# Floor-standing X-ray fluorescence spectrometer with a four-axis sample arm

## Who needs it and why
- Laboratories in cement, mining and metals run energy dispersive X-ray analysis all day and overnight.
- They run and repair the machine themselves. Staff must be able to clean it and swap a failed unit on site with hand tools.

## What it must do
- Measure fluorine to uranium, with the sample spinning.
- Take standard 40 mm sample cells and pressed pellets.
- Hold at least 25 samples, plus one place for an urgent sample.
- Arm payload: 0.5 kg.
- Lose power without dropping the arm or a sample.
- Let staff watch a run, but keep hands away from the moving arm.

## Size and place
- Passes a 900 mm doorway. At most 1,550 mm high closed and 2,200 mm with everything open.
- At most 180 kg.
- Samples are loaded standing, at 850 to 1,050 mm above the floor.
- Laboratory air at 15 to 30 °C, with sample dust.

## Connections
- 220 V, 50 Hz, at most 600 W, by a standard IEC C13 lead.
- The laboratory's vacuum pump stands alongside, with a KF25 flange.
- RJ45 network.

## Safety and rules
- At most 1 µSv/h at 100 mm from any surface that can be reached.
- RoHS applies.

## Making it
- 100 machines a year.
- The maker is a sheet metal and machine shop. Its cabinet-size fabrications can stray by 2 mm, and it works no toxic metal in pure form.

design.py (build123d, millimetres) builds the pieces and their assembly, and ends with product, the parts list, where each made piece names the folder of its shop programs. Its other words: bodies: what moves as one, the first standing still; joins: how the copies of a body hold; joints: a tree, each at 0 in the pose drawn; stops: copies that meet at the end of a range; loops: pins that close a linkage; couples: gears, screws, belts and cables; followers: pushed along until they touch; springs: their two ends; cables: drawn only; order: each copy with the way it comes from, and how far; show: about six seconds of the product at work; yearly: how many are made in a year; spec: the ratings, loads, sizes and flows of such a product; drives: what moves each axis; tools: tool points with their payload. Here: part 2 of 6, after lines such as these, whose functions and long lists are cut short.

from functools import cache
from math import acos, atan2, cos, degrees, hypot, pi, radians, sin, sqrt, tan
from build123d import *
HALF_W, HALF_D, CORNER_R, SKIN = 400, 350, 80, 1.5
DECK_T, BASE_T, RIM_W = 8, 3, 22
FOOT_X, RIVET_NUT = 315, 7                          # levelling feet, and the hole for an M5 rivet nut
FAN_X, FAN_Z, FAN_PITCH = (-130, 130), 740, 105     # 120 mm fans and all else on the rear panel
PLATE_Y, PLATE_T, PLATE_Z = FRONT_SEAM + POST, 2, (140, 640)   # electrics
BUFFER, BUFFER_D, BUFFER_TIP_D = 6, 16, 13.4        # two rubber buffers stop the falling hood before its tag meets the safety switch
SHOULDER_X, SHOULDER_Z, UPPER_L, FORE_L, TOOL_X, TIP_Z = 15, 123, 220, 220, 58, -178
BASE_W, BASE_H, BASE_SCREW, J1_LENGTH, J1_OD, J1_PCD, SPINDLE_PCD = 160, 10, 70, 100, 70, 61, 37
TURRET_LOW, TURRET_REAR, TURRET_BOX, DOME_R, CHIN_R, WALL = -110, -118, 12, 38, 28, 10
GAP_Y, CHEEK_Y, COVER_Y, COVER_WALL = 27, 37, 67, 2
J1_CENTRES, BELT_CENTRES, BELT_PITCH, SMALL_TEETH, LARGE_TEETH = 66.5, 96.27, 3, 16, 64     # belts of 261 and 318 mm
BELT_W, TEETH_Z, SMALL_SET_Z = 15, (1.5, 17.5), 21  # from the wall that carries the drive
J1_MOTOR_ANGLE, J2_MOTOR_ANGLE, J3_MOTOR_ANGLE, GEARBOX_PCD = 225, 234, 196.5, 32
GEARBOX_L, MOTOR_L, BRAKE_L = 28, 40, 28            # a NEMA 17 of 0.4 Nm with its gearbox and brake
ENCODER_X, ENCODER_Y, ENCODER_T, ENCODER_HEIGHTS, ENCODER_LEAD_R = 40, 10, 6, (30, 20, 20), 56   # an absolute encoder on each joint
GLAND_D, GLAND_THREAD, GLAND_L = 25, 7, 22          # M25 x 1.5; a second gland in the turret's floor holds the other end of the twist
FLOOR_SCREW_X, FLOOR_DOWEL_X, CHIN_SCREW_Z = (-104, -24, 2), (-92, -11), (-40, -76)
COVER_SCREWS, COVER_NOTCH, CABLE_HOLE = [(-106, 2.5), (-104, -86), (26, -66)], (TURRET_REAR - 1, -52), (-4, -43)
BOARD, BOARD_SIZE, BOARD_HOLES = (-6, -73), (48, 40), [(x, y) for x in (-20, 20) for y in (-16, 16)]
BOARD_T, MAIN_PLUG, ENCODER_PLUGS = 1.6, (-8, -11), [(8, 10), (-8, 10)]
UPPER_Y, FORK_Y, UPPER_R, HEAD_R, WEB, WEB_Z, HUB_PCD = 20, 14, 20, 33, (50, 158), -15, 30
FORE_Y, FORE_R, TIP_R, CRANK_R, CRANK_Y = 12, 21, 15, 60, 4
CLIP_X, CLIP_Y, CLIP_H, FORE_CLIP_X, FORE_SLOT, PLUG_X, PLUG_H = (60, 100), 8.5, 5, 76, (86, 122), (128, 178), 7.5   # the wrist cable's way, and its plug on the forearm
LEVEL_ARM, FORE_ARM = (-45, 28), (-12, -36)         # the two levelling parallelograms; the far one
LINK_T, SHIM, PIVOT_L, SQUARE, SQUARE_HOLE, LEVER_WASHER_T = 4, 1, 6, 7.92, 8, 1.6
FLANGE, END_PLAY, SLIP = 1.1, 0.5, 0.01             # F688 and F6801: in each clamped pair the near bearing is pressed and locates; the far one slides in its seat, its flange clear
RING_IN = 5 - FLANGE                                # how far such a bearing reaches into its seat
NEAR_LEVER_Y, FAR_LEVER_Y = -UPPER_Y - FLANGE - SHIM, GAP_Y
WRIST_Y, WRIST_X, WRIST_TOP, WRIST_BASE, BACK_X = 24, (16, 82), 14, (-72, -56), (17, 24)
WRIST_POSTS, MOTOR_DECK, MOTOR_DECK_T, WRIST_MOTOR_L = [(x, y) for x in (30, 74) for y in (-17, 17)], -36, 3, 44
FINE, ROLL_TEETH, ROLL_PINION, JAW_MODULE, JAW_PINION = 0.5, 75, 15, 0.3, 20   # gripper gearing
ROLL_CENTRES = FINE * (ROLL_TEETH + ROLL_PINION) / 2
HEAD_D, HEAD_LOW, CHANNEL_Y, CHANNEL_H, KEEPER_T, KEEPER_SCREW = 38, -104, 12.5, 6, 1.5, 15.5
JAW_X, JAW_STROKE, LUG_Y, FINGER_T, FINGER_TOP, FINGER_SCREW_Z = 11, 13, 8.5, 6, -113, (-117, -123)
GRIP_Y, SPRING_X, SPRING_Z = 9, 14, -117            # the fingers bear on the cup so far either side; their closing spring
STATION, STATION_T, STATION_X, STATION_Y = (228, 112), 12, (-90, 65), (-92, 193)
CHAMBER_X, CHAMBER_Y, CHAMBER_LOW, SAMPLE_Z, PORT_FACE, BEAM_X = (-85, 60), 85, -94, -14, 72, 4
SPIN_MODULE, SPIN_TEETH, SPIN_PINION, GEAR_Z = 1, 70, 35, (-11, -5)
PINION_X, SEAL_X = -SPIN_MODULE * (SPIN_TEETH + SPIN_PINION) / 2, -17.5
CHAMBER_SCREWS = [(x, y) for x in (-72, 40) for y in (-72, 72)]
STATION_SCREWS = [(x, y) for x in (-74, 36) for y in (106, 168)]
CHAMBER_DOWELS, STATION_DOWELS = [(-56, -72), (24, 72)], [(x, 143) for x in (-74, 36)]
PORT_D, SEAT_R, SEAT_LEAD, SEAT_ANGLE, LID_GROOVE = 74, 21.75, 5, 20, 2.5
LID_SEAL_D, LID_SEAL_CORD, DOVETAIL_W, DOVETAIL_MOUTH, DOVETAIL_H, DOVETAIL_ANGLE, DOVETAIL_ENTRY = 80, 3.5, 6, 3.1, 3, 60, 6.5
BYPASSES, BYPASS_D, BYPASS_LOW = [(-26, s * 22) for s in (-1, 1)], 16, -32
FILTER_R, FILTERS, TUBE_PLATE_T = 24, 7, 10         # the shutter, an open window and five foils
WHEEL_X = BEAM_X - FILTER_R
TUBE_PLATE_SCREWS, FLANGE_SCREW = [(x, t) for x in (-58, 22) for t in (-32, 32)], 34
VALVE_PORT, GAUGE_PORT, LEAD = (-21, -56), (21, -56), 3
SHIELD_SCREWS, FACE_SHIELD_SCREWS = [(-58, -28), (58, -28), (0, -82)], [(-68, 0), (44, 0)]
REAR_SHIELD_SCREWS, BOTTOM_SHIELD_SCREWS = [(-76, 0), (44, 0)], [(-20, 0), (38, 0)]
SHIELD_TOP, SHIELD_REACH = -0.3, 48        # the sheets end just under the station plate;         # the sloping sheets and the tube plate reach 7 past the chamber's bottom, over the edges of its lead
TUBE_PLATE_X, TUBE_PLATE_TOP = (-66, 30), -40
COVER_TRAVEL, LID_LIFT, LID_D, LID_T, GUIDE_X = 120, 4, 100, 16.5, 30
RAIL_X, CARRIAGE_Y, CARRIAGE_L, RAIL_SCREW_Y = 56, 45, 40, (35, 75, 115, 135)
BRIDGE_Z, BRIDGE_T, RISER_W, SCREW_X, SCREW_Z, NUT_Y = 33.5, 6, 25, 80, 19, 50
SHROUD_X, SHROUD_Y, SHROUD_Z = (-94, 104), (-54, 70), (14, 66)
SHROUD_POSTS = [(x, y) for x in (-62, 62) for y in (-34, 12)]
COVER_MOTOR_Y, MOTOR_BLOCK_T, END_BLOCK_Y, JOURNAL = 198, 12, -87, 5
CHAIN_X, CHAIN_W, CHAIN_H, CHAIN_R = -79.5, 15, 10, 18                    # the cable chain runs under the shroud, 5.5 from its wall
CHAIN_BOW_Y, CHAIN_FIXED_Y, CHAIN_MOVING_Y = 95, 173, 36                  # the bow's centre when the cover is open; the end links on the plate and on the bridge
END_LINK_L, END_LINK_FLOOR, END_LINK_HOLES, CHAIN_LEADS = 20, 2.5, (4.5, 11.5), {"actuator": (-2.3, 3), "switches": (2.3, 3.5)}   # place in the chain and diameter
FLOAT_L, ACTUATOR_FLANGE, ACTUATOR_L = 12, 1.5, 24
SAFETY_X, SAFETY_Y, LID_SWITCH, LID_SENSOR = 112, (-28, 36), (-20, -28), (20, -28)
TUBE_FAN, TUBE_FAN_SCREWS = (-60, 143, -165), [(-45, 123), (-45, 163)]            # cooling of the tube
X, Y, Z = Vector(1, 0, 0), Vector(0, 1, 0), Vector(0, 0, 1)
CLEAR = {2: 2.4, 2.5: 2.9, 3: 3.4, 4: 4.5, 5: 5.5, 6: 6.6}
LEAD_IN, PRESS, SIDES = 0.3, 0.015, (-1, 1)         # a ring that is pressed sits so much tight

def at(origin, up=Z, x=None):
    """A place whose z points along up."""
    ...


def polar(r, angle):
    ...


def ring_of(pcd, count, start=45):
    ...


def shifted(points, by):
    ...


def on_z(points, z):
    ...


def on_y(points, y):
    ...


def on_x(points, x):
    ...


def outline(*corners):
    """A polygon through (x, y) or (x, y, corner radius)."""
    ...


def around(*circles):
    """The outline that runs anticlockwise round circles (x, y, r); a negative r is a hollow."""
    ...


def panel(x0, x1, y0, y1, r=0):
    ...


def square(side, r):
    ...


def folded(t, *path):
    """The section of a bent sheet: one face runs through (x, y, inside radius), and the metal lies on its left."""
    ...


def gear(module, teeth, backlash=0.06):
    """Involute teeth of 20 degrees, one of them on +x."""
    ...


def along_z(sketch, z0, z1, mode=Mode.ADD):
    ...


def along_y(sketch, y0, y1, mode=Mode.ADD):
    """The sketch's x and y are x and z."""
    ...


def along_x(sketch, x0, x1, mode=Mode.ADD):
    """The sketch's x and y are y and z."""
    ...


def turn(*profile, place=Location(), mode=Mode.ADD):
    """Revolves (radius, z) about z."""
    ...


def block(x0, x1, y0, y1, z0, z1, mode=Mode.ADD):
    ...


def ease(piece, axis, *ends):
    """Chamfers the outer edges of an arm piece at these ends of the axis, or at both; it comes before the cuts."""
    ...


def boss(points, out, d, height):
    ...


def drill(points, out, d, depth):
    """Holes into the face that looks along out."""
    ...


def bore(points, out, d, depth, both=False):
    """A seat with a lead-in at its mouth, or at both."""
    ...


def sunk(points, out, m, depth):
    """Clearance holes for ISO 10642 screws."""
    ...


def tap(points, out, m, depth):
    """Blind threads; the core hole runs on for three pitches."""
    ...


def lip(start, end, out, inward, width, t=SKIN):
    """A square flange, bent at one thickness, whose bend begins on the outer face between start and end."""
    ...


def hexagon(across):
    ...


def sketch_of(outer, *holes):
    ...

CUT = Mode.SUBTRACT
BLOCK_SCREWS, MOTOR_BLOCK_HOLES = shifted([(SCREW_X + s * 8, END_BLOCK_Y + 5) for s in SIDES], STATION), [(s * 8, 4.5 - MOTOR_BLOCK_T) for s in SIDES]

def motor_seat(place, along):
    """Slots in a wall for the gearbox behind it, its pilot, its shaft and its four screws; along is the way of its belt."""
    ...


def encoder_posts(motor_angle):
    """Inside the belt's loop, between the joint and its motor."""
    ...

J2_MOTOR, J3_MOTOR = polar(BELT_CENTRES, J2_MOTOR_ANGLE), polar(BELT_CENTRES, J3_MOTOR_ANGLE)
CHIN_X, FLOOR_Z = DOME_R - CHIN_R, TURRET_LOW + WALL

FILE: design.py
CHEEK_SCREWS = [(x, TURRET_LOW + WALL / 2) for x in FLOOR_SCREW_X] + [(DOME_R - WALL / 2, z) for z in CHIN_SCREW_Z]
CHEEK_DOWELS = [(x, TURRET_LOW + WALL / 2) for x in FLOOR_DOWEL_X]          # they put the two shoulder seats in line
SPINDLE_SCREWS = shifted(ring_of(SPINDLE_PCD, 4), (-SHOULDER_X, 0))
TAIL_SCREWS = [(TURRET_REAR + SKIN, s * 14, TURRET_LOW + WALL / 2) for s in (-1, 1)]


def turret_side(inset=0, ear=False):
    top = [(*LEVEL_ARM, 9), (-62, TURRET_BOX + 6, -6)] if ear else [(-56, TURRET_BOX + 12, -12 - inset)]
    return around((TURRET_REAR + 6, TURRET_LOW + 6, 6 - inset), (CHIN_X, TURRET_LOW + CHIN_R, CHIN_R - inset), (0, 0, DOME_R - inset), *top, (TURRET_REAR + 6, TURRET_BOX - 6, 6 - inset))


def make_turret_floor():
    with BuildPart() as floor:
        block(TURRET_REAR + SKIN, CHIN_X, -GAP_Y, GAP_Y, TURRET_LOW, FLOOR_Z)
        bore([(-SHOULDER_X, 0, TURRET_LOW)], -Z, 28, 2.5)                     # the spindle's pilot
        drill([(-SHOULDER_X, 0, FLOOR_Z)], Z, GLAND_D, WALL)                  # tapped for the gland
        drill(on_z(SPINDLE_SCREWS, FLOOR_Z), Z, CLEAR[4], WALL)
        drill(on_z(SPINDLE_SCREWS, FLOOR_Z), Z, 7.5, 4.5)
        for s in (-1, 1):
            tap(on_y(CHEEK_SCREWS[:3], s * GAP_Y), Y * s, 3, 7)
            bore(on_y(CHEEK_DOWELS, s * GAP_Y), Y * s, 4, 6)
        tap(TAIL_SCREWS, -X, 3, 7.5)
    return floor.part


def make_turret_front():
    with BuildPart() as front:
        along_y(folded(WALL, (CHIN_X, TURRET_LOW), (DOME_R, TURRET_LOW, CHIN_R - WALL), (DOME_R, -30)), -GAP_Y, GAP_Y)
        for s in (-1, 1):
            tap(on_y(CHEEK_SCREWS[3:], s * GAP_Y), Y * s, 3, 7)
    return front.part


def turret_cheek(s, motor_angle, window):
    """One motor drives through this cheek, and the tail of the other passes through its window."""
    inner, outer, out = s * GAP_Y, s * CHEEK_Y, Y * s
    with BuildPart() as cheek:
        along_y(turret_side(ear=s > 0), *sorted((inner, outer)))
        ease(cheek, Axis.Y)
        along_y(Pos(*window) * panel(-22.5, 22.5, -22.5, 22.5, 4), *sorted((inner, outer)), CUT)
        bore([(0, inner, 0)], -out, 32 - PRESS, 7)                            # 6804
        drill([(0, outer, 0)], out, 29, WALL)
        motor_seat(at(on_y([polar(BELT_CENTRES, motor_angle)], outer)[0], out), on_y([polar(1, motor_angle)], 0)[0])
        sunk(on_y(CHEEK_SCREWS, outer), out, 3, WALL)
        bore(on_y(CHEEK_DOWELS, inner), -out, 4.02, WALL)
        drill(on_y(COVER_SCREWS + encoder_posts(motor_angle), outer), out, 3, WALL)
        drill(on_y([CABLE_HOLE if s > 0 else polar(ENCODER_LEAD_R, motor_angle)], outer), out, 14, WALL)      # passes a five-way JST PH plug
        if s > 0:
            drill(on_y(shifted(BOARD_HOLES, BOARD), outer), out, 2.5, WALL)
            drill(on_y([LEVEL_ARM], outer), out, 4, WALL)
    return cheek.part


def make_near_cheek():
    return turret_cheek(-1, J2_MOTOR_ANGLE, J3_MOTOR)


def make_far_cheek():
    return turret_cheek(1, J3_MOTOR_ANGLE, J2_MOTOR)


def make_far_cover():
    with BuildPart() as cover:
        along_y(turret_side(), CHEEK_Y, COVER_Y)
        fillet(cover.faces().sort_by(Axis.Y)[-1].edges(), 5)
        drill(on_y([COVER_NOTCH], COVER_Y), Y, 10, COVER_Y - CHEEK_Y)         # finger notch in the rear edge
        for wall, top in ((COVER_WALL, COVER_Y - 2 * COVER_WALL), (2 * COVER_WALL, COVER_Y - COVER_WALL)):
            along_y(turret_side(wall).cut(Pos(*COVER_NOTCH) * panel(-7, 7, -7, 7, 7)), CHEEK_Y, top, CUT)
        boss(on_y(COVER_SCREWS, CHEEK_Y), Y, 10, COVER_Y - CHEEK_Y - 2)
        drill(on_y(COVER_SCREWS, COVER_Y), Y, 6.5, COVER_Y - CHEEK_Y - 3)
        drill(on_y(COVER_SCREWS, COVER_Y), Y, CLEAR[3], COVER_Y - CHEEK_Y)
        with BuildSketch(Plane.XZ.offset(-COVER_Y)):                          # slanted vents
            with Locations((18, -31), (16, -44)):
                SlotOverall(38, 3, rotation=-50)
        extrude(amount=COVER_WALL, mode=CUT)
    return cover.part


def make_near_cover():
    with BuildPart() as cover:
        add(make_far_cover())
        mirror(about=Plane.XZ, mode=Mode.REPLACE)
    return cover.part


def make_tail_cover():
    with BuildPart() as cover:
        along_y(folded(SKIN, (-76, TURRET_BOX), (TURRET_REAR, TURRET_BOX, 2.5), (TURRET_REAR, TURRET_LOW)), 0.4 - GAP_Y, GAP_Y - 0.4)
        drill(TAIL_SCREWS, X, CLEAR[3], SKIN)
    return cover.part


# ==== Arm: shoulder and links. Shafts lie along their own z.

PULLEY_END, KEY, KEY_X, KEY_Z = CHEEK_Y + TEETH_Z[1] - 0.5, 6, 6.5, (CHEEK_Y + 1, CHEEK_Y + 15)


def keyseat():
    """For a key DIN 6885 A 6 x 6 x 14."""
    along_x(panel(-KEY / 2, KEY / 2, *KEY_Z, KEY / 2), KEY_X, KEY_X + KEY, CUT)


def make_shoulder_hub():
    """Screwed to the upper arm and centred by its bearing's flange."""
    with BuildPart() as hub:
        turn((11.8, UPPER_Y), (18.7, UPPER_Y), (19, UPPER_Y + 0.3), (19, UPPER_Y + 4), (11.5, UPPER_Y + 4), (11.5, GAP_Y), (10, GAP_Y), (10, PULLEY_END - 0.5), (9.5, PULLEY_END), (0, PULLEY_END),
             (0, UPPER_Y + 2), (11.52, UPPER_Y + 2), (11.52, UPPER_Y + 0.28))
        drill([(0, 0, PULLEY_END)], Z, 8, PULLEY_END - UPPER_Y)
        drill(on_z(ring_of(HUB_PCD, 4), UPPER_Y + 4), Z, CLEAR[3], 4)
        keyseat()
    return hub.part


def make_crank_shaft():
    """The upper arm's two bearings slide on it, and its shoulder stands clear of them."""
    end, shoulder = -UPPER_Y - FLANGE, UPPER_Y + FLANGE + END_PLAY
    with BuildPart() as shaft:
        turn((0, end), (5.5, end), (6, end + 0.5), (6, shoulder), (7.25, shoulder), (7.25, 24), (11.5, 24), (11.5, GAP_Y), (10, GAP_Y), (10, PULLEY_END - 0.5), (9.5, PULLEY_END), (0, PULLEY_END))
        drill([(0, 0, PULLEY_END)], Z, 8, 6)                                  # for the encoder's magnet
        keyseat()
        drill([(0, 6, 0)], Y, 4, 12)
    return shaft.part


def make_crank():
    with BuildPart() as crank:
        along_y(around((0, 0, 12), (-CRANK_R, 0, 9)), -CRANK_Y, CRANK_Y)
        bore([(0, CRANK_Y, 0)], Y, 12.02, 2 * CRANK_Y, both=True)
        drill([(-CRANK_R, CRANK_Y, 0)], Y, 4, 2 * CRANK_Y)
        drill([(0, 0, -13)], -Z, 4, 26)
    return crank.part


def make_upper_arm():
    """A channel, open to the rear (+z) and forked at both ends; its head is notched toward the forearm."""
    with BuildPart() as arm:
        along_y(around((0, 0, UPPER_R), (UPPER_L - 52, -30, -10), (UPPER_L - 28, -30, 4), (UPPER_L - 4, -34, -15), (UPPER_L + 17, -24, 4), (UPPER_L, 0, HEAD_R), (UPPER_L - 50, 50, -30)), -UPPER_Y, UPPER_Y)
        ease(arm, Axis.Y)
        block(-40, UPPER_L + 50, -FORK_Y, FORK_Y, WEB_Z, 50, CUT)
        for x0, x1 in ((-40, WEB[0]), (WEB[1], UPPER_L + 50)):
            along_z(panel(x0, x1, -FORK_Y, FORK_Y, 8.5), -50, WEB_Z, CUT)
        for x, s, fit in ((0, -1, -PRESS), (0, 1, -PRESS), (UPPER_L, -1, -PRESS), (UPPER_L, 1, SLIP)):
            bore([(x, s * UPPER_Y, 0)], Y * s, 21 + fit, UPPER_Y - FORK_Y)                        # flanged 6801
        drill(on_y(ring_of(HUB_PCD, 4), -UPPER_Y), -Y, 3, UPPER_Y - FORK_Y)
    return arm.part


def make_forearm():
    with BuildPart() as arm:
        along_y(around((0, 0, FORE_R), (FORE_L - 40, -1, 20), (FORE_L, 0, TIP_R), (FORE_L - 40, 1, 20)), -FORE_Y, FORE_Y)
        ease(arm, Axis.Y)
        along_y(around((0, 0, FORE_R), (-CRANK_R, 0, 9)), -CRANK_Y, CRANK_Y)
        along_z(panel(24, FORE_L - 32, -9, 9, 7), -FORE_R, FORE_R - 4, CUT)                       # cable way, open below
        along_z(panel(*FORE_SLOT, -7, 7, 7), 0, FORE_R, CUT)                                      # passes the cable's plug
        for x, d in ((0, 21), (FORE_L, 16)):                                                      # flanged 6801 and 688
            bore([(x, -FORE_Y, 0)], -Y, d - PRESS, 2 * FORE_Y)
            bore([(x, FORE_Y, 0)], Y, d + SLIP, 6)
        drill([(-CRANK_R, CRANK_Y, 0)], Y, 4, 2 * CRANK_Y)
    return arm.part


def rod(length, end_r, waist):
    """A flat rod with a flanged 695 bearing in each end; the flanges keep it on its pivots."""
    with BuildPart() as link:
        with BuildSketch():
            SlotCenterPoint((length / 2, 0), (0, 0), waist)
            with Locations((0, 0), (length, 0)):
                Circle(end_r)
        extrude(amount=LINK_T)
        bore([(0, 0, LINK_T), (length, 0, LINK_T)], Z, 13 - PRESS, LINK_T)
    return link.part


def make_push_rod():
    return rod(UPPER_L, 11, 20)


def make_level_rod():
    return rod(UPPER_L, 9.5, 12)


def make_fore_rod():
    return rod(FORE_L, 9.5, 14)


def lever(arm):
    with BuildPart() as link:
        with BuildSketch():
            add(around((0, 0, 11), (*arm, 7)))
            Rectangle(SQUARE_HOLE, SQUARE_HOLE, mode=CUT)
        extrude(amount=LINK_T)
        drill([(*arm, LINK_T)], Z, 4, LINK_T)
    return link.part


def make_far_lever():
    return lever(LEVEL_ARM)


def make_near_lever():
    return lever(FORE_ARM)


ELBOW_ENDS = -NEAR_LEVER_Y, 0.6 - FAR_LEVER_Y, LINK_T - 0.2                   # both shoulders, and the length of each square


def elbow_shaft_blank():
    """12 g6 in the bearings, with a lead-in at each shoulder. The far shoulder falls short, so that the far lever clamps the inner rings however narrow they come."""
    near, far, end = ELBOW_ENDS
    with BuildPart() as blank:
        turn((0, far - end), (5.4, far - end), (5.4, far), (5.995, far + 1), (5.995, near - 1), (5.4, near), (5.4, near + end), (0, near + end))
    return blank.part


def make_elbow_shaft():
    """Its square ends couple the two levelling levers. The tool is set plumb within their 0.08 of play, and the two screws then clamp the levers."""
    near, far, end = ELBOW_ENDS
    with BuildPart() as shaft:
        add(elbow_shaft_blank())
        for z0, z1 in ((far - end, far), (near, near + end)):
            along_z(sketch_of(square(2 * SQUARE_HOLE, 0), square(SQUARE, 0)), z0, z1, CUT)
        tap([(0, 0, near + end)], Z, 4, 10)
        tap([(0, 0, far - end)], -Z, 4, 10)
    return shaft.part


def centring_sleeve(d, outside, seat, length):
    """Lies between two inner rings. Its collar keeps it within 0.2 of the axis in the bearings' seat, until the shaft comes through its chamfer."""
    r, collar, step = d / 2 + 0.05, seat / 2 - 0.2, 0.5
    with BuildPart() as spacer:
        turn((r + 0.4, 0), (outside / 2, 0), (outside / 2, step), (collar, step), (collar, length - step), (outside / 2, length - step), (outside / 2, length), (r + 0.4, length), (r, length - 0.4), (r, 0.4))
    return spacer.part


SLEEVE_L = 2 * (FORE_Y - RING_IN) + END_PLAY        # longer than the room between two seated bearings, so that no clamping force passes through their balls


def make_elbow_spacer():
    return centring_sleeve(12, 15, 21, UPPER_Y - RING_IN - FORE_Y - FLANGE)


def make_elbow_sleeve():
    return centring_sleeve(12, 15, 21, SLEEVE_L)


def make_wrist_sleeve():
    return centring_sleeve(8, 10.6, 16, SLEEVE_L)


def make_roll_sleeve():
    """It lies 0.2 loose: this pair is not clamped."""
    return centring_sleeve(12, 15, 21, WRIST_BASE[1] - WRIST_BASE[0] - 8)


# ==== Arm: wrist, from its pivot

FORK_SCREWS, FORK_DOWELS = ([(sum(BACK_X) / 2, s * y) for s in SIDES] for y in (15, 8))
WRIST_COVER_SCREW = (sum(BACK_X) / 2, -25)
ROLL_MOTOR_X, ROLL_LEAD, FORE_ROD_Y = TOOL_X - ROLL_CENTRES, (TOOL_X - 12, 15), NEAR_LEVER_Y - LINK_T
SMALL_MOTOR_SCREWS = [(x + a, b) for x in (ROLL_MOTOR_X, TOOL_X) for a in (-8, 8) for b in (-8, 8)]


def make_wrist_fork():
    with BuildPart() as fork:
        along_y(around((0, 0, 13), (*FORE_ARM, 8), (BACK_X[0], WRIST_BASE[1], 0), (BACK_X[1], WRIST_BASE[1], 0), (BACK_X[1], 6, 0)), -UPPER_Y, UPPER_Y)
        ease(fork, Axis.Y)
        block(-30, BACK_X[0], -FORK_Y, FORK_Y, -60, 20, CUT)
        boss(on_y([FORE_ARM], -UPPER_Y), -Y, 10, -FORE_ROD_Y - UPPER_Y)
        drill(on_y([FORE_ARM], FORE_ROD_Y), -Y, 4, -FORE_ROD_Y - FORK_Y)
        tap(on_z(FORK_SCREWS, WRIST_BASE[1]), -Z, 3, 10)
        bore(on_z(FORK_DOWELS, WRIST_BASE[1]), -Z, 3.02, 6)
        for s in (-1, 1):
            bore([(0, s * UPPER_Y, 0)], Y * s, 10, UPPER_Y - FORK_Y)                              # a bush is pressed in from outside, up to the bearing
            tap(on_y([WRIST_COVER_SCREW], s * UPPER_Y), Y * s, 3, 7.5)
    return fork.part


def make_wrist_base():
    low, top = WRIST_BASE
    with BuildPart() as base:
        along_z(panel(*WRIST_X, -WRIST_Y, WRIST_Y, 4), low, top)
        ease(base, Axis.Z)
        bore([(TOOL_X, 0, top)], Z, 21 - PRESS, top - low, both=True)                             # flanged 6801
        drill(on_z(FORK_SCREWS, top), Z, CLEAR[3], top - low)
        bore(on_z(FORK_DOWELS, top), Z, 3, 6)
        tap(on_z(WRIST_POSTS, top), Z, 2.5, 8.5)
    return base.part


def make_wrist_motor_plate():
    with BuildPart() as plate:
        along_z(panel(BACK_X[1] + 1, WRIST_X[1] - 3, 3 - WRIST_Y, WRIST_Y - 3, 3), 0, MOTOR_DECK_T)
        drill([(x, 0, MOTOR_DECK_T) for x in (ROLL_MOTOR_X, TOOL_X)], Z, 15.1, MOTOR_DECK_T)
        drill(on_z(SMALL_MOTOR_SCREWS, MOTOR_DECK_T), Z, 2.2, MOTOR_DECK_T)
        drill(on_z(WRIST_POSTS, MOTOR_DECK_T), Z, CLEAR[2.5], MOTOR_DECK_T)
        along_z(Pos(*ROLL_LEAD) * panel(-2.5, 2.5, -2.5, 12, 2.5), 0, MOTOR_DECK_T, CUT)          # the roll sensor's lead is laid in from the edge
    return plate.part


WRIST_CABLE = (TOOL_X - 12, -16)


def make_wrist_cover():
    low = WRIST_BASE[1]
    with BuildPart() as cover:
        along_z(panel(*WRIST_X, -WRIST_Y, WRIST_Y, 4), low, WRIST_TOP)
        fillet(cover.faces().sort_by(Axis.Z)[-1].edges(), 3)
        along_z(panel(BACK_X[1] + 0.4, WRIST_X[1] - 2, 2 - WRIST_Y, WRIST_Y - 2, 2), low, WRIST_TOP - 2, CUT)
        block(0, BACK_X[1] + 0.5, -UPPER_Y - 0.1, UPPER_Y + 0.1, low, WRIST_TOP, CUT)
        for s in (-1, 1):
            drill(on_y([WRIST_COVER_SCREW], s * WRIST_Y), Y * s, CLEAR[3], 4)
        along_z(Pos(*WRIST_CABLE) * panel(-30, 3.5, -3.5, 3.5, 3.5), WRIST_TOP - 3, WRIST_TOP, CUT)   # open to the rear: it goes on round the plugged cable
    return cover.part


# ==== Arm: gripper, about the tool axis at the height of the wrist pivot

ROLL_GEAR_Z, ROLL_SET_Z, JAW_SET_Z, CHANNEL_Z = (-48, -44), -51, -40.5, HEAD_LOW + CHANNEL_H
KEEPER_SCREWS, RACK_PITCH_Y, JAW_PIN_X = [(0, s * KEEPER_SCREW) for s in (-1, 1)], JAW_MODULE * JAW_PINION / 2, -JAW_STROKE
RACK_GAPS, JAW_SOCKET, JAW_BACKLASH = (-18, 3), 13, 0.04
JAW_TEETH_Z, JAW_NECK_D, JAW_NECK_L = (HEAD_LOW + 0.3, CHANNEL_Z - 0.3), 5, 7     # the neck is the hob's run-out


def make_gripper_head():
    top, seat, r = ROLL_GEAR_Z[1], WRIST_BASE[0] - FLANGE, HEAD_D / 2
    with BuildPart() as head:
        turn((4.03, HEAD_LOW), (r, HEAD_LOW), (r, seat - 6), (r - 4, seat - 2), (7.25, seat - 2), (7.25, seat), (6, seat), (6, top - 0.5), (5.5, top), (4.03, top))
        block(-r, r, -CHANNEL_Y, CHANNEL_Y, HEAD_LOW, CHANNEL_Z, CUT)
        tap(on_z(KEEPER_SCREWS, HEAD_LOW), -Z, 2.5, 7.5)
    return head.part


def make_roll_gear():
    seat, (low, top) = WRIST_BASE[1] + FLANGE, ROLL_GEAR_Z
    with BuildPart() as wheel:
        along_z(gear(FINE, ROLL_TEETH), low, top)
        turn((0, seat), (7.25, seat), (7.25, seat + 1), (10, seat + 1), (10, low), (0, low))
        bore([(0, 0, top)], Z, 12.02, top - seat)
        drill([(10, 0, ROLL_SET_Z)], X, 3, 5)
        drill([(0, 14, top)], Z, 4.1, 2)                                                          # home magnet
    return wheel.part


def make_jaw_shaft():
    low, top, journal = JAW_TEETH_Z[0], MOTOR_DECK - 1, JAW_TEETH_Z[1] + JAW_NECK_L
    with BuildPart() as shaft:
        along_z(gear(JAW_MODULE, JAW_PINION, JAW_BACKLASH), *JAW_TEETH_Z)
        turn((0, low), (JAW_NECK_D / 2, low), (JAW_NECK_D / 2, journal), (3.7, journal), (4, journal + 0.3), (4, top - 0.3), (3.7, top), (0, top))
        drill([(0, 0, top)], Z, 4.02, JAW_SOCKET)
        drill([(4, 0, JAW_SET_Z)], X, 2, 3)
    return shaft.part


def make_jaw_rack():
    """Racks, pinion and shaft run in PTFE grease."""
    pitch, flank, low = pi * JAW_MODULE, tan(radians(20)), HEAD_LOW + 0.05
    tip, root = RACK_PITCH_Y - JAW_MODULE, RACK_PITCH_Y + 1.25 * JAW_MODULE
    half = lambda y: pitch / 4 + JAW_BACKLASH / 2 + (RACK_PITCH_Y - y) * flank
    with BuildPart() as rack:
        block(-19, JAW_X, tip, CHANNEL_Y - 0.05, low, CHANNEL_Z - 0.05)
        block(3, JAW_X, LUG_Y - 2.5, LUG_Y + 2.5, FINGER_SCREW_Z[1] - 4, low)
        with BuildSketch(Plane.XY.offset(low)):
            with Locations(*[(k * pitch, 0) for k in range(RACK_GAPS[0], RACK_GAPS[1] + 1)]):
                add(outline((-half(tip), tip), (half(tip), tip), (half(root), root), (-half(root), root)))
        extrude(amount=CHANNEL_H, mode=CUT)
        drill([(JAW_X, LUG_Y, z) for z in FINGER_SCREW_Z], X, 2.5, JAW_X - 3)
        drill([(JAW_PIN_X, LUG_Y, low)], -Z, 2, CHANNEL_H)
    return rack.part


def make_keeper():
    """Closes the racks' channel, and is the bronze way on which they slide; the two short slots end their stroke."""
    with BuildPart() as keeper:
        with BuildSketch():
            Circle(HEAD_D / 2)
            with PolarLocations(0, 2):
                add(panel(2.6, 30, LUG_Y - 2.8, LUG_Y + 2.8), mode=CUT)
                with Locations((JAW_PIN_X + JAW_STROKE / 2, LUG_Y)):
                    SlotOverall(JAW_STROKE + 2, 2.4, mode=CUT)
        extrude(amount=KEEPER_T)
        drill(on_z(KEEPER_SCREWS, KEEPER_T), Z, CLEAR[2.5], KEEPER_T)
    return keeper.part


def make_finger():
    """The upright groove centres the cup, and its rim lies 2 mm deep in the cross groove."""
    with BuildPart() as finger:
        along_x(outline((-GRIP_Y - 2, TIP_Z, 2), (GRIP_Y + 2, TIP_Z, 2), (12, FINGER_TOP, 2), (-12, FINGER_TOP, 2)), JAW_X, JAW_X + FINGER_T)
        ease(finger, Axis.X, -1)
        along_x(panel(-GRIP_Y, GRIP_Y, TIP_Z - 10, TIP_Z + 24, 4), JAW_X, JAW_X + 2.2, CUT)
        along_x(panel(-15, 15, TIP_Z + 8, TIP_Z + 13), JAW_X, JAW_X + 4.2, CUT)
        drill([(JAW_X, LUG_Y, z) for z in FINGER_SCREW_Z], -X, CLEAR[2.5], FINGER_T)
        drill([(JAW_X, 0, SPRING_Z)], -X, 5, FINGER_T)                                            # the spring hooks on a pin across it
        drill([(SPRING_X + 0.75, 0, FINGER_TOP)], Z, 1.5, 12)
    return finger.part


def make_jaw_spring():
    """Draws the fingers shut with 0.35 N, and on a cup with 1 N each, so that its rim stays in their grooves without power; 1.3 N when they are open."""
    with BuildPart() as spring:
        turn((1.7, 0), (2, 0), (2, 2 * SPRING_X), (1.7, 2 * SPRING_X))
    return spring.part


def make_junction_board():
    with BuildPart() as board:
        along_z(panel(-BOARD_SIZE[0] / 2, BOARD_SIZE[0] / 2, -BOARD_SIZE[1] / 2, BOARD_SIZE[1] / 2, 2), 0, BOARD_T)
        drill(on_z(BOARD_HOLES, 0), -Z, 2.7, BOARD_T)
    return board.part


# ==== Measuring head

TUBE_WAY, DETECTOR_WAY = Vector(0, 1, -1).normalized(), Vector(0, -1, -1).normalized()
TUBE_FACE, DETECTOR_FACE = (at(Z * SAMPLE_Z + way * PORT_FACE, way, X) for way in (TUBE_WAY, DETECTOR_WAY))
FEEDTHROUGH_SCREWS = [(PINION_X + s * 16, 0) for s in (-1, 1)]
FLANGE_SCREWS, FILTER_MOTOR_SCREWS = [(BEAM_X, s * FLANGE_SCREW) for s in (-1, 1)], [(WHEEL_X, s * 14.5) for s in (-1, 1)]


def on_face(face, points, z=0):
    return [(face * Pos(x, y, z)).position for x, y in points]


def slope_reach(grow=0):
    """How far below the deck the two sloping faces would meet, if they stood so much further out."""
    return (PORT_FACE + grow) * sqrt(2) - SAMPLE_Z


def chamber_side(top=0, r=0, grow=0):
    side, low, reach = CHAMBER_Y + grow, CHAMBER_LOW - grow, slope_reach(grow)
    return outline((-side, top, r), (-side, side - reach), (-reach - low, low), (reach + low, low), (side, side - reach), (side, top, r))


def groove(place, inner, width, depth):
    turn((inner / 2, 0), (inner / 2, -depth), (inner / 2 + width, -depth), (inner / 2 + width, 0), place=place, mode=CUT)


def chamber_blank():
    """Tube and detector look up at 45 degrees and meet on the sample, beside the spin axis. The side with the two ports is faced to Ra 0.8 for their O-rings."""
    floor = GEAR_Z[0] - 1
    with BuildPart() as chamber:
        along_x(chamber_side(), *CHAMBER_X)
        along_z(around((0, 0, 38), (PINION_X, 0, 20.5)), floor, 0, CUT)
        bore([(0, 0, floor)], Z, 65.02, 7)                                                        # 6810, a slip fit: spinner and bearing lift out for cleaning
        drill([(0, 0, 0)], Z, 61, 62)
        groove(Pos(SEAL_X, 0, 0), 117, 4, 2.3)
        tap(on_z(CHAMBER_SCREWS, 0), Z, 5, 12)
        bore(on_z(CHAMBER_DOWELS, 0), Z, 4, 6)
        drill([(PINION_X, 0, CHAMBER_LOW)], -Z, 9, floor - CHAMBER_LOW)
        tap(on_z(FEEDTHROUGH_SCREWS + BOTTOM_SHIELD_SCREWS, CHAMBER_LOW), -Z, 4, 9)
        drill(on_face(TUBE_FACE, [(WHEEL_X, 0)]), TUBE_WAY, 64, 8)                                # filter wheel
        drill(on_face(TUBE_FACE, [(WHEEL_X, 0)]), TUBE_WAY, 18, 14)
        groove(TUBE_FACE * Pos(WHEEL_X, 0, 0), 69, 3.4, 1.9)
        drill(on_face(TUBE_FACE, [(BEAM_X, 0)], -8), TUBE_WAY, 12, 12)                            # collimator
        drill(on_face(TUBE_FACE, [(BEAM_X, 0)]), TUBE_WAY, 9, 40)
        tap(on_face(TUBE_FACE, TUBE_PLATE_SCREWS), TUBE_WAY, 5, 11.5)
        tap(on_face(TUBE_FACE, REAR_SHIELD_SCREWS), TUBE_WAY, 4, 9)
        drill(on_face(DETECTOR_FACE, [(BEAM_X, 0)]), DETECTOR_WAY, 18.5, 42)
        tap(on_face(DETECTOR_FACE, FLANGE_SCREWS), DETECTOR_WAY, 5, 9.5)
        tap(on_face(DETECTOR_FACE, FACE_SHIELD_SCREWS), DETECTOR_WAY, 4, 9)
        tap(on_x([VALVE_PORT, GAUGE_PORT], CHAMBER_X[1]), X, 12, 12)
        drill(on_x([VALVE_PORT, GAUGE_PORT], CHAMBER_X[1]), X, 8, 44)
        for x, out in zip(CHAMBER_X, (-X, X)):
            tap(on_x(SHIELD_SCREWS, x), out, 4, 9)
    return chamber.part


def make_chamber():
    """Two bypasses of 100 mm2 lead round the spinner's bearing, so that the sample is no plug: venting through the 0.5 mm restrictor takes 14 s
    and puts 25 Pa across it, where a 10 g pellet would lift at 120."""
    with BuildPart() as chamber:
        add(chamber_blank())
        drill(on_z(BYPASSES, 0), Z, BYPASS_D, -BYPASS_LOW)
    return chamber.part


RAIL_SCREWS = [(s * RAIL_X, y) for s in (-1, 1) for y in RAIL_SCREW_Y]
RAIL_Y = (CARRIAGE_Y - CARRIAGE_L / 2, CARRIAGE_Y + CARRIAGE_L / 2 + COVER_TRAVEL)
STOP_PINS = [(RAIL_X, RAIL_Y[0] - 2), (RAIL_X, RAIL_Y[1] + 2)]
FIXED_LINK_SCREWS, MOVING_LINK_SCREWS = ([(CHAIN_X, y + hole) for hole in END_LINK_HOLES] for y in (CHAIN_FIXED_Y, CHAIN_MOVING_Y))
LID_SEAL_R = (LID_SEAL_D + LID_SEAL_CORD) / 2


def make_station_plate():
    """Steel, so that it closes the shielding above. The inner groove is a dovetail, whose 3.1 mm mouth keeps the 3.5 mm ring when the lid lifts;
    the ring fills three quarters of it, and 14 % of squeeze take 340 to 480 N. The outer groove is the lid's labyrinth."""
    r, floor, mouth, foot = LID_SEAL_R, STATION_T - DOVETAIL_H, DOVETAIL_MOUTH / 2, DOVETAIL_W / 2
    lip = floor + (foot - mouth) * tan(radians(DOVETAIL_ANGLE))
    with BuildPart() as plate:
        (x0, x1), (y0, y1) = STATION_X, STATION_Y
        along_z(outline((x0, y0, 5), (x1, y0, 5), (x1, -y0), (62, -y0, 2.5), (62, y1, 5), (x0, y1, 5)), 0, STATION_T)     # covers the shield, and behind it leaves the way to the cover motor's screws
        bore([(0, 0, STATION_T)], Z, PORT_D, STATION_T)                                           # passes the spinner's gear
        turn((r - foot, floor), (r + foot, floor), (r + mouth, lip), (r + mouth, STATION_T), (r - mouth, STATION_T), (r - mouth, lip), mode=CUT)
        drill([(0, r, STATION_T)], Z, DOVETAIL_ENTRY, DOVETAIL_H)                                 # the cutter goes in here, and a pick lifts the ring out
        groove(Pos(0, 0, STATION_T), LID_D - 7, 4.2, LID_GROOVE)
        bore(on_z(CHAMBER_DOWELS + STATION_DOWELS, 0), -Z, 4.05, STATION_T)
        drill(on_z(CHAMBER_SCREWS + STATION_SCREWS, STATION_T), Z, CLEAR[5], STATION_T)
        drill(on_z(CHAMBER_SCREWS + STATION_SCREWS, STATION_T), Z, 10, 6)
        tap(on_z(RAIL_SCREWS + FIXED_LINK_SCREWS, STATION_T), Z, 3, 7)
        drill(on_z(STOP_PINS, STATION_T), Z, 4, 7)
    return plate.part


def make_spinner():
    """The long, steep lead-in slides a cup home from 2 mm aside without cocking it."""
    (low, top), seat, mouth = GEAR_Z, GEAR_Z[0] - 1, SEAT_R + SEAT_LEAD * tan(radians(SEAT_ANGLE))
    with BuildPart() as ring:
        along_z(gear(SPIN_MODULE, SPIN_TEETH, 0.1), low, top)
        turn((0, seat - 7), (24.7, seat - 7), (25.005, seat - 6.7), (25.005, seat), (27, seat), (27, low), (0, low))
        turn((0, top), (mouth, top), (SEAT_R, top - SEAT_LEAD), (SEAT_R, SAMPLE_Z), (18, SAMPLE_Z), (18, seat - 7), (0, seat - 7), mode=CUT)
    return ring.part

def make_spinner_pinion():
    with BuildPart() as pinion:
        along_z(gear(SPIN_MODULE, SPIN_PINION, 0.1), *GEAR_Z)
        bore([(0, 0, GEAR_Z[1])], Z, 5.975, GEAR_Z[1] - GEAR_Z[0])
    return pinion.part


def make_tube_plate():
    """Brass: it closes the filter wheel's pocket and stops the scatter."""
    with BuildPart() as plate:
        along_z(panel(*TUBE_PLATE_X, TUBE_PLATE_TOP, SHIELD_REACH, 2), 0, TUBE_PLATE_T)
        bore([(BEAM_X, 0, TUBE_PLATE_T)], Z, 16.05, TUBE_PLATE_T)
        drill([(WHEEL_X, 0, TUBE_PLATE_T)], Z, 6.5, TUBE_PLATE_T)
        drill(on_z(TUBE_PLATE_SCREWS, TUBE_PLATE_T), Z, CLEAR[5], TUBE_PLATE_T)
        drill(on_z(FLANGE_SCREWS, TUBE_PLATE_T), Z, 5, TUBE_PLATE_T)
        tap(on_z(FILTER_MOTOR_SCREWS, TUBE_PLATE_T), Z, 3, 6)
    return plate.part


FILTER_HOLES = ring_of(2 * FILTER_R, FILTERS, 0)


def make_filter_wheel():
    with BuildPart() as wheel:
        turn((0, -12), (6, -12), (6, -5), (31, -5), (31, -2), (0, -2))
        bore([(0, 0, -2)], Z, 4.02, 10)
        drill(on_z(FILTER_HOLES, -2), Z, 9, 3)
        drill([(6, 0, -9)], X, 3, 5)
    return wheel.part


def make_collimator():
    with BuildPart() as bush:
        turn((3, 0), (5.6, 0), (6.015, 0.5), (6.015, 12), (3, 12))
    return bush.part


# Lead closes the chamber on every side up to the station plate, and steel plate and lid close it above: the cabinet's skins are no part of the shield.
# What passes through the lead is brass or stainless steel. At 50 kV and 1 mA, 0.3 uSv/h at most are left 100 mm from the head.
# RoHS exempts lead in shielding for ionising radiation (2011/65/EU, Annex IV, 5). The five sheets are no stock parts: the shop works no lead,
# so a shielding supplier cuts and folds them to these outlines, and the steel cladding covers their faces.

def side_shield(t, ports):
    """It laps over the ends of the other sheets."""
    with BuildPart() as plate:
        along_x(chamber_side(SHIELD_TOP, 2, LEAD + SKIN), 0, t)
        drill(on_x(SHIELD_SCREWS, t), X, CLEAR[4], t)
        if ports:
            drill(on_x([VALVE_PORT, GAUGE_PORT], t), X, 21, t)
    return plate.part


def folded_shield(s, off, t, window, screws):
    """Covers the front (s = -1) or the rear wall and the sloping face below it, off away from them; the lead is dressed over the chamber's edge."""
    face, out, side = *((DETECTOR_FACE, DETECTOR_WAY) if s < 0 else (TUBE_FACE, TUBE_WAY)), CHAMBER_Y + off
    end = on_face(face, [(0, s * SHIELD_REACH)], off)[0]
    with BuildPart() as sheet:
        along_x(folded(t, *[(s * side, SHIELD_TOP), (s * side, side - slope_reach(off), off or 0.3), (end.Y, end.Z)][::s]), *CHAMBER_X)
        extrude(face * window, amount=off + t, dir=out, mode=CUT)
        drill(on_face(face, screws, off + t), out, CLEAR[4], t)
    return sheet.part


def front_shield(off, t):
    return folded_shield(-1, off, t, panel(BEAM_X - 15.5, BEAM_X + 15.5, -40.5, 40.5, 6.5), FACE_SHIELD_SCREWS)


def rear_shield(off, t):
    return folded_shield(1, off, t, panel(TUBE_PLATE_X[0] - 0.5, TUBE_PLATE_X[1] + 0.5, TUBE_PLATE_TOP - 0.5, SHIELD_REACH + 5, 2.5), REAR_SHIELD_SCREWS)


def bottom_shield(off, t):
    """It lies between the ends of the sloping sheets, with a window for the feedthrough's steel flange."""
    half = round(slope_reach() + CHAMBER_LOW - off - t - 0.2, 1)
    with BuildPart() as sheet:
        along_z(sketch_of(panel(*CHAMBER_X, -half, half), Pos(PINION_X, 0) * panel(-21.3, 21.3, -14.3, 14.3, 8.3)), 0, t)
        drill(on_z(BOTTOM_SHIELD_SCREWS, t), Z, CLEAR[4], t)
    return sheet.part


def make_left_cladding():
    return side_shield(SKIN, False)


def make_right_cladding():
    return side_shield(SKIN, True)


def make_front_cladding():
    return front_shield(LEAD, SKIN)


def make_rear_cladding():
    return rear_shield(LEAD, SKIN)


def make_bottom_cladding():
    return bottom_shield(LEAD, SKIN)


TUBE_FAN_HOLES = shifted(ring_of(FAN_PITCH * sqrt(2), 4), TUBE_FAN[1:])


def make_fan_bracket():
    """Hangs a fan from the deck, 20 mm from the fins of the 50 W tube."""
    x, y, z = TUBE_FAN
    right = [(60, z - 60, 5), (60, z + 60), (34, z + 86), (34, 0)]
    with BuildPart() as bracket:
        along_y(folded(PLATE_T, (x + 25, -DECK_T), (x, -DECK_T, PLATE_T), (x, z - 60)), y - 60, y + 60)
        along_x(outline(*[(y + c[0], *c[1:]) for c in right], *[(y - c[0], *c[1:]) for c in right[::-1]]), x, x + 25, Mode.INTERSECT)
        drill([TUBE_FAN], -X, 114, PLATE_T)
        drill(on_x(TUBE_FAN_HOLES, x), -X, CLEAR[4], PLATE_T)
        drill(on_z(TUBE_FAN_SCREWS, -DECK_T), Z, CLEAR[5], PLATE_T)
    return bracket.part


SPIN_PLATE_T, SPIN_SPACERS, SPIN_MOTOR_SCREWS = 2.5, [(0, s * 17) for s in SIDES], [(s * 8.5, 0) for s in SIDES]


def make_spinner_motor_plate():
    with BuildPart() as plate:
        along_z(panel(-14, 14, -22, 22, 6), 0, SPIN_PLATE_T)
        drill([(0, 0, 0)], -Z, 7.2, SPIN_PLATE_T)
        drill(on_z(SPIN_SPACERS + SPIN_MOTOR_SCREWS, 0), -Z, CLEAR[3], SPIN_PLATE_T)
    return plate.part


# ==== Sliding cover, from the lid's axis at deck level; all under the shroud

LID_Z, BRIDGE_TOP, CARRIAGE_TOP = STATION_T + LID_LIFT, BRIDGE_Z + BRIDGE_T, STATION_T + 10
GUIDES, LIFT_SCREWS = [(s * GUIDE_X, 0) for s in (-1, 1)], [(0, s * 17.5) for s in (-1, 1)]
CARRIAGE_HOLES = [(x, y) for x in (-7.5, 7.5) for y in (-8, 8)]                                   # MGN9H
CARRIAGE_SCREWS = [p for s in (-1, 1) for p in shifted(CARRIAGE_HOLES, (s * RAIL_X, CARRIAGE_Y))]
NUT_BLOCK_SCREWS, NUT_HOLES = [(SCREW_X + s * 8.5, NUT_Y) for s in (-1, 1)], [(0, s * 8) for s in (-1, 1)]
COVER_MOTOR_HOLES = [(x, z) for x in (-13, 13) for z in (-13, 13)]                                # NEMA 14


def make_lid():
    r = LID_D / 2
    with BuildPart() as lid:
        turn((0, 0), (r - 2.8, 0), (r - 2.8, -2), (r, -2), (r, LID_T - 0.5), (r - 0.5, LID_T), (0, LID_T))
        tap([(0, 0, LID_T)], Z, 4, 8)
        drill(on_z(GUIDES, LID_T), Z, 6, 8)
        drill(on_z([LID_SENSOR], LID_T), Z, 12.1, 5)                                              # coded magnet
    return lid.part


def make_bridge():
    with BuildPart() as bridge:
        along_z(outline((-70, -42, 5), (70, -42, 5), (70, 30, 5), (94, 38, 5), (94, 62, 5), (-87, 62, 5), (-87, 33, 5), (-70, 28, 5)), 0, BRIDGE_T)
        drill([(0, 0, BRIDGE_T)], Z, 10.2, BRIDGE_T)
        drill(on_z([LID_SWITCH], BRIDGE_T), Z, 10, BRIDGE_T)                                      # M10 x 1
        drill(on_z([LID_SENSOR], BRIDGE_T), Z, 12, BRIDGE_T)                                      # M12 x 1
        bore(on_z(GUIDES, 0), -Z, 8, BRIDGE_T)
        drill(on_z(CARRIAGE_SCREWS + NUT_BLOCK_SCREWS, BRIDGE_T), Z, CLEAR[3], BRIDGE_T)
        drill(on_z(LIFT_SCREWS + SHROUD_POSTS + MOVING_LINK_SCREWS, BRIDGE_T), Z, 3, BRIDGE_T)
    return bridge.part


def make_actuator_spring():
    """Two of them hold the actuator down on the bridge with 26 N. It rises 0.4 against them when the lid meets its ring, and settles as the vacuum's 550 N seat the lid."""
    with BuildPart() as spring:
        turn((2.2, 0), (2.8, 0), (2.8, FLOAT_L - ACTUATOR_FLANGE), (2.2, FLOAT_L - ACTUATOR_FLANGE))
    return spring.part


def make_riser():
    with BuildPart() as riser:
        block(-11, 11, -RISER_W / 2, RISER_W / 2, 0, BRIDGE_Z - CARRIAGE_TOP)
        drill(on_z(CARRIAGE_HOLES, 0), -Z, CLEAR[3], BRIDGE_Z - CARRIAGE_TOP)
    return riser.part


def make_nut_block():
    top = BRIDGE_Z - SCREW_Z
    with BuildPart() as holder:
        along_y(outline((-12, -12, 5), (12, -12, 5), (12, top), (-12, top)), -6, 6)
        bore([(0, -6, 0)], -Y, 10.8, 12)                                                          # the nut floats until its screws are tight
        drill(on_y(NUT_HOLES, -6), -Y, 3, 12)
        tap([(x - SCREW_X, 0, top) for x, y in NUT_BLOCK_SCREWS], Z, 3, 7.5)
    return holder.part


def make_end_block():
    with BuildPart() as support:
        along_y(around((-14, -SCREW_Z, 0), (14, -SCREW_Z, 0), (0, 0, 14)), 0, 10)
        bore([(0, 0, 0)], -Y, 16 - PRESS, 5)                                                      # 625
        drill([(0, 0, 0)], -Y, 13.5, 10)
        tap([(s * 8, 5, -SCREW_Z) for s in (-1, 1)], -Z, 4, 9)
    return support.part


def make_cover_motor_block():
    """Screwed down from above, since the frame's rear rail runs close under it."""
    with BuildPart() as support:
        along_y(outline((-17.5, -SCREW_Z), (17.5, -SCREW_Z), (17.5, 17.5, 3), (-17.5, 17.5, 3)), -MOTOR_BLOCK_T, 0)
        bore([(0, 0, 0)], Y, 22.05, 2.5)
        drill([(0, 0, 0)], Y, 9, MOTOR_BLOCK_T)
        drill(on_y(COVER_MOTOR_HOLES, 0), Y, CLEAR[3], MOTOR_BLOCK_T)
        drill(on_z(MOTOR_BLOCK_HOLES, 17.5), Z, CLEAR[3], 17.5 + SCREW_Z)
    return support.part


def make_shroud():
    """Aluminium, so that the switches see the magnets inside it."""
    (x0, x1), (y0, y1), (low, top), bend = SHROUD_X, SHROUD_Y, SHROUD_Z, 2 * SKIN
    with BuildPart() as shroud:
        along_z(panel(x0 + bend, x1 - bend, y0 + bend, y1), top - SKIN, top)
        lip((x0 + bend, y0 + bend + 0.5, top), (x0 + bend, y1, top), -X, -Z, top - 4)
        lip((x1 - bend, y0 + bend + 0.5, top), (x1 - bend, y1, top), X, -Z, top - 4)
        lip((x0 + bend + 0.5, y0 + bend, top), (x1 - bend - 0.5, y0 + bend, top), -Y, -Z, top - low)
        for x, height in ((-RAIL_X, 54), (RAIL_X, 23), (SCREW_X, 25)):                            # ways for the rails and the screw
            along_y(outline((x - 5.5, 0), (x + 5.5, 0), (x + 5.5, height, 1), (x - 5.5, height, 1)), y0, y0 + SKIN, CUT)
        drill(on_z(SHROUD_POSTS, top), Z, CLEAR[3], SKIN)
    return shroud.part


# ==== Standard parts

HEADS = {"ISO4762": {2: (3.8, 2), 2.5: (4.5, 2.5), 3: (5.5, 3), 4: (7, 4), 5: (8.5, 5), 6: (10, 6)}, "ISO7380": {3: (5.7, 1.65), 4: (7.6, 2.2), 5: (9.5, 2.75)}}


@cache
def screw(standard, m, length):
    r, top, tip = m / 2, 0, [(0, -length), (0.38 * m, -length), (m / 2, 0.12 * m - length)]
    with BuildPart() as bolt:
        if standard == "ISO10642":
            turn(*tip, (r, -0.62 * m), (1.12 * m, 0), (0, 0))
        elif standard == "ISO4026":
            turn(*tip, (r, 0), (0, 0))
        else:
            d, top = HEADS[standard][m]
            crown = [(d / 2, top, 0.1 * m)] if standard == "ISO4762" else [(d / 2, 0.15 * top), (0.45 * d, 0.45 * top), (0.23 * d, top)]
            turn(*tip, (r, 0), (d / 2, 0), *crown, (0, top))
        along_z(hexagon(m * (0.8 if standard == "ISO4762" else 0.5 if standard == "ISO4026" else 0.6)), top - 0.4 * m, top, CUT)
    return bolt.part


def cap(m, length):
    return screw("ISO4762", m, length)


def button(m, length):
    return screw("ISO7380", m, length)


def flat(m, length):
    return screw("ISO10642", m, length)


def grub(m, length):
    return screw("ISO4026", m, length)


@cache
def shoulder_screw(d, length, m, thread):
    with BuildPart() as bolt:
        turn((0, -length - thread), (m / 2 - 0.4, -length - thread), (m / 2, 0.4 - length - thread), (m / 2, -length), (d / 2, -length), (d / 2, 0), (0.8 * d, 0), (0.8 * d, 0.6 * d, 0.4), (0, 0.6 * d))
        along_z(hexagon(d / 2), 0.25 * d, 0.6 * d, CUT)
    return bolt.part


@cache
def nut(m, across, height):
    with BuildPart() as hexagonal:
        along_z(hexagon(across), 0, height)
        drill([(0, 0, height)], Z, m, height)
    return hexagonal.part


@cache
def nyloc(m, across, metal, height):
    with BuildPart() as hexagonal:
        along_z(hexagon(across), 0, metal)
        turn((0, metal), (0.47 * across, metal), (0.4 * across, height), (0, height))
        drill([(0, 0, height)], Z, m, height)
    return hexagonal.part


def rivet_nut():
    with BuildPart() as insert:
        turn((2.8, 0), (RIVET_NUT / 2, 0), (RIVET_NUT / 2, -11.5), (2.5, -11.5), (2.5, -6), (2.8, -6))
    return insert.part


def key():
    with BuildPart() as feather:
        along_z(panel(-KEY / 2, KEY / 2, -7, 7, KEY / 2), 0, KEY)
    return feather.part


@cache
def sleeve(inner, outer, length, flange=0):
    """Washers, shims, spacers, bushes and discs; a flange lies below z = 0."""
    lip_of = [(inner / 2, -1), (flange / 2, -1), (flange / 2, 0)] if flange else [(inner / 2, 0)]
    with BuildPart() as ring:
        turn(*lip_of, (outer / 2, 0), (outer / 2, length), (inner / 2, length))
    return ring.part


@cache
def pin(d, length):
    c = d / 10
    with BuildPart() as dowel:
        turn((0, 0), (d / 2 - c, 0), (d / 2, c), (d / 2, length - c), (d / 2 - c, length), (0, length))
    return dowel.part


def clinch_nut():
    with BuildPart() as clinch:
        turn((2.5, -0.9), (3.2, -0.9), (3.2, 0), (4.35, 0), (4.35, 2), (2.5, 2))
    return clinch.part


def o_ring(bore_d, cord):
    with BuildPart() as ring:
        Torus((bore_d + cord) / 2, cord / 2)
    return ring.part


def buffer():
    with BuildPart() as foot:
        turn((0, -BUFFER), (BUFFER_TIP_D / 2, -BUFFER), (BUFFER_D / 2, 0), (0, 0))
    return foot.part


@cache
def inner_ring(d, outside, width):
    r, race = d / 2, d / 2 + 0.16 * (outside - d)
    with BuildPart() as ring:
        turn((r, 0.3), (r + 0.3, 0), (race, 0), (race, width), (r + 0.3, width), (r, width - 0.3))
    return ring.part


@cache
def outer_ring(d, outside, width, flange=0, flange_t=FLANGE):
    """With its shields; a flange lies within the width."""
    shield, race, r = d / 2 + 0.16 * (outside - d) + 0.05, outside / 2 - 0.16 * (outside - d), outside / 2
    rim = [(flange / 2, 0), (flange / 2, flange_t), (r, flange_t)] if flange else [(r - 0.3, 0), (r, 0.3)]
    with BuildPart() as ring:
        turn((shield, 0.3), (race, 0.3), (race, 0), *rim, (r, width - 0.3), (r - 0.3, width), (race, width), (race, width - 0.3), (shield, width - 0.3))
    return ring.part


# ==== Bought units: drives

SOCKET_Z = -GEARBOX_L - MOTOR_L / 2


@cache
def geared_stepper():
    """From its face: planetary gearbox, 42 mm motor, power-off brake."""
    back = -GEARBOX_L - MOTOR_L
    with BuildPart() as motor:
        turn((0, -GEARBOX_L), (21, -GEARBOX_L), (21, 0), (11, 0), (11, 2), (0, 2))
        along_z(square(42, 5), back, -GEARBOX_L)
        boss([(0, 0, back)], -Z, 40, BRAKE_L)
        block(17, 21, -7, 7, SOCKET_Z - 4, SOCKET_Z + 4, CUT)                 # keyed socket
        drill([(0, 0, 2)], Z, 8.1, 12)
        drill(on_z(ring_of(GEARBOX_PCD, 4), 0), Z, 3, 8)
    return motor.part


@cache
def shaft(d, z0, z1, flat_l=0):
    with BuildPart() as output:
        turn((0, z0), (d / 2, z0), (d / 2, z1 - 0.3), (d / 2 - 0.3, z1), (0, z1))
        if flat_l:
            block(0.375 * d, d, -d, d, z1 - flat_l, z1, CUT)
    return output.part


BELT_Z = sum(TEETH_Z) / 2


def pulley_r(teeth):
    return teeth * BELT_PITCH / (2 * pi) - 0.38


def toothed(teeth):
    with BuildSketch() as rim:
        Circle(pulley_r(teeth))
        with PolarLocations(pulley_r(teeth) - 0.25, teeth, start_angle=180 / teeth):
            Circle(0.9, mode=CUT)
    return rim.sketch


def small_pulley():
    low, top = TEETH_Z
    with BuildPart() as pulley:
        along_z(toothed(SMALL_TEETH), low, top)
        boss([(0, 0, low)], -Z, 18, 0.8)
        boss([(0, 0, top)], Z, 18, 6.5)
        drill([(0, 0, top + 6.5)], Z, 8, top + 6.5)
        drill([(9, 0, SMALL_SET_Z)], X, 4, 6)
    return pulley.part


def large_pulley(bore_d, hub_d, hub, keyed):
    """Bought with its bore, keyway and set screw machined to order."""
    low, top = TEETH_Z
    with BuildPart() as pulley:
        along_z(toothed(LARGE_TEETH), low, top)
        boss([(0, 0, low)], -Z, hub_d, low + hub)
        drill([(0, 0, top)], Z, bore_d, top + hub)
        drill([(31, 0, BELT_Z)], X, 4, 31)
        if keyed:
            block(0, KEY_X + KEY + 0.3, -KEY / 2, KEY / 2, 0, top, CUT)
    return pulley.part


def belt(centres):
    loop = lambda t: around((0, 0, pulley_r(LARGE_TEETH) + t), (centres, 0, pulley_r(SMALL_TEETH) + t))
    with BuildPart() as band:
        along_z(sketch_of(loop(0.8), loop(0)), BELT_Z - BELT_W / 2, BELT_Z + BELT_W / 2)
    return band.part


def encoder(nose):
    """From the joint's axis; it reaches in to x = nose. Two countersunk screws centre and clock it on its posts."""
    with BuildPart() as head:
        along_z(around((nose + 9, 0, 9), (ENCODER_X, -ENCODER_Y, 5), (ENCODER_X, ENCODER_Y, 5)), 0, ENCODER_T)
        sunk(on_z(encoder_posts(0), ENCODER_T), Z, 3, ENCODER_T)
        block(ENCODER_X - 1, ENCODER_X + 5, -5, 5, 0.7, ENCODER_T - 0.7, CUT)  # keyed socket
    return head.part


def encoder_magnet():
    with BuildPart() as carrier:
        turn((0, -5), (3.7, -5), (3.98, -4.7), (3.98, 0), (6, 0), (6, 2), (0, 2))
    return carrier.part


@cache
def standoff(length):
    with BuildPart() as post:
        along_z(hexagon(5.5), 0, length)
        boss([(0, 0, 0)], -Z, 3, 6)
        drill([(0, 0, length)], Z, 3, 8)
    return post.part
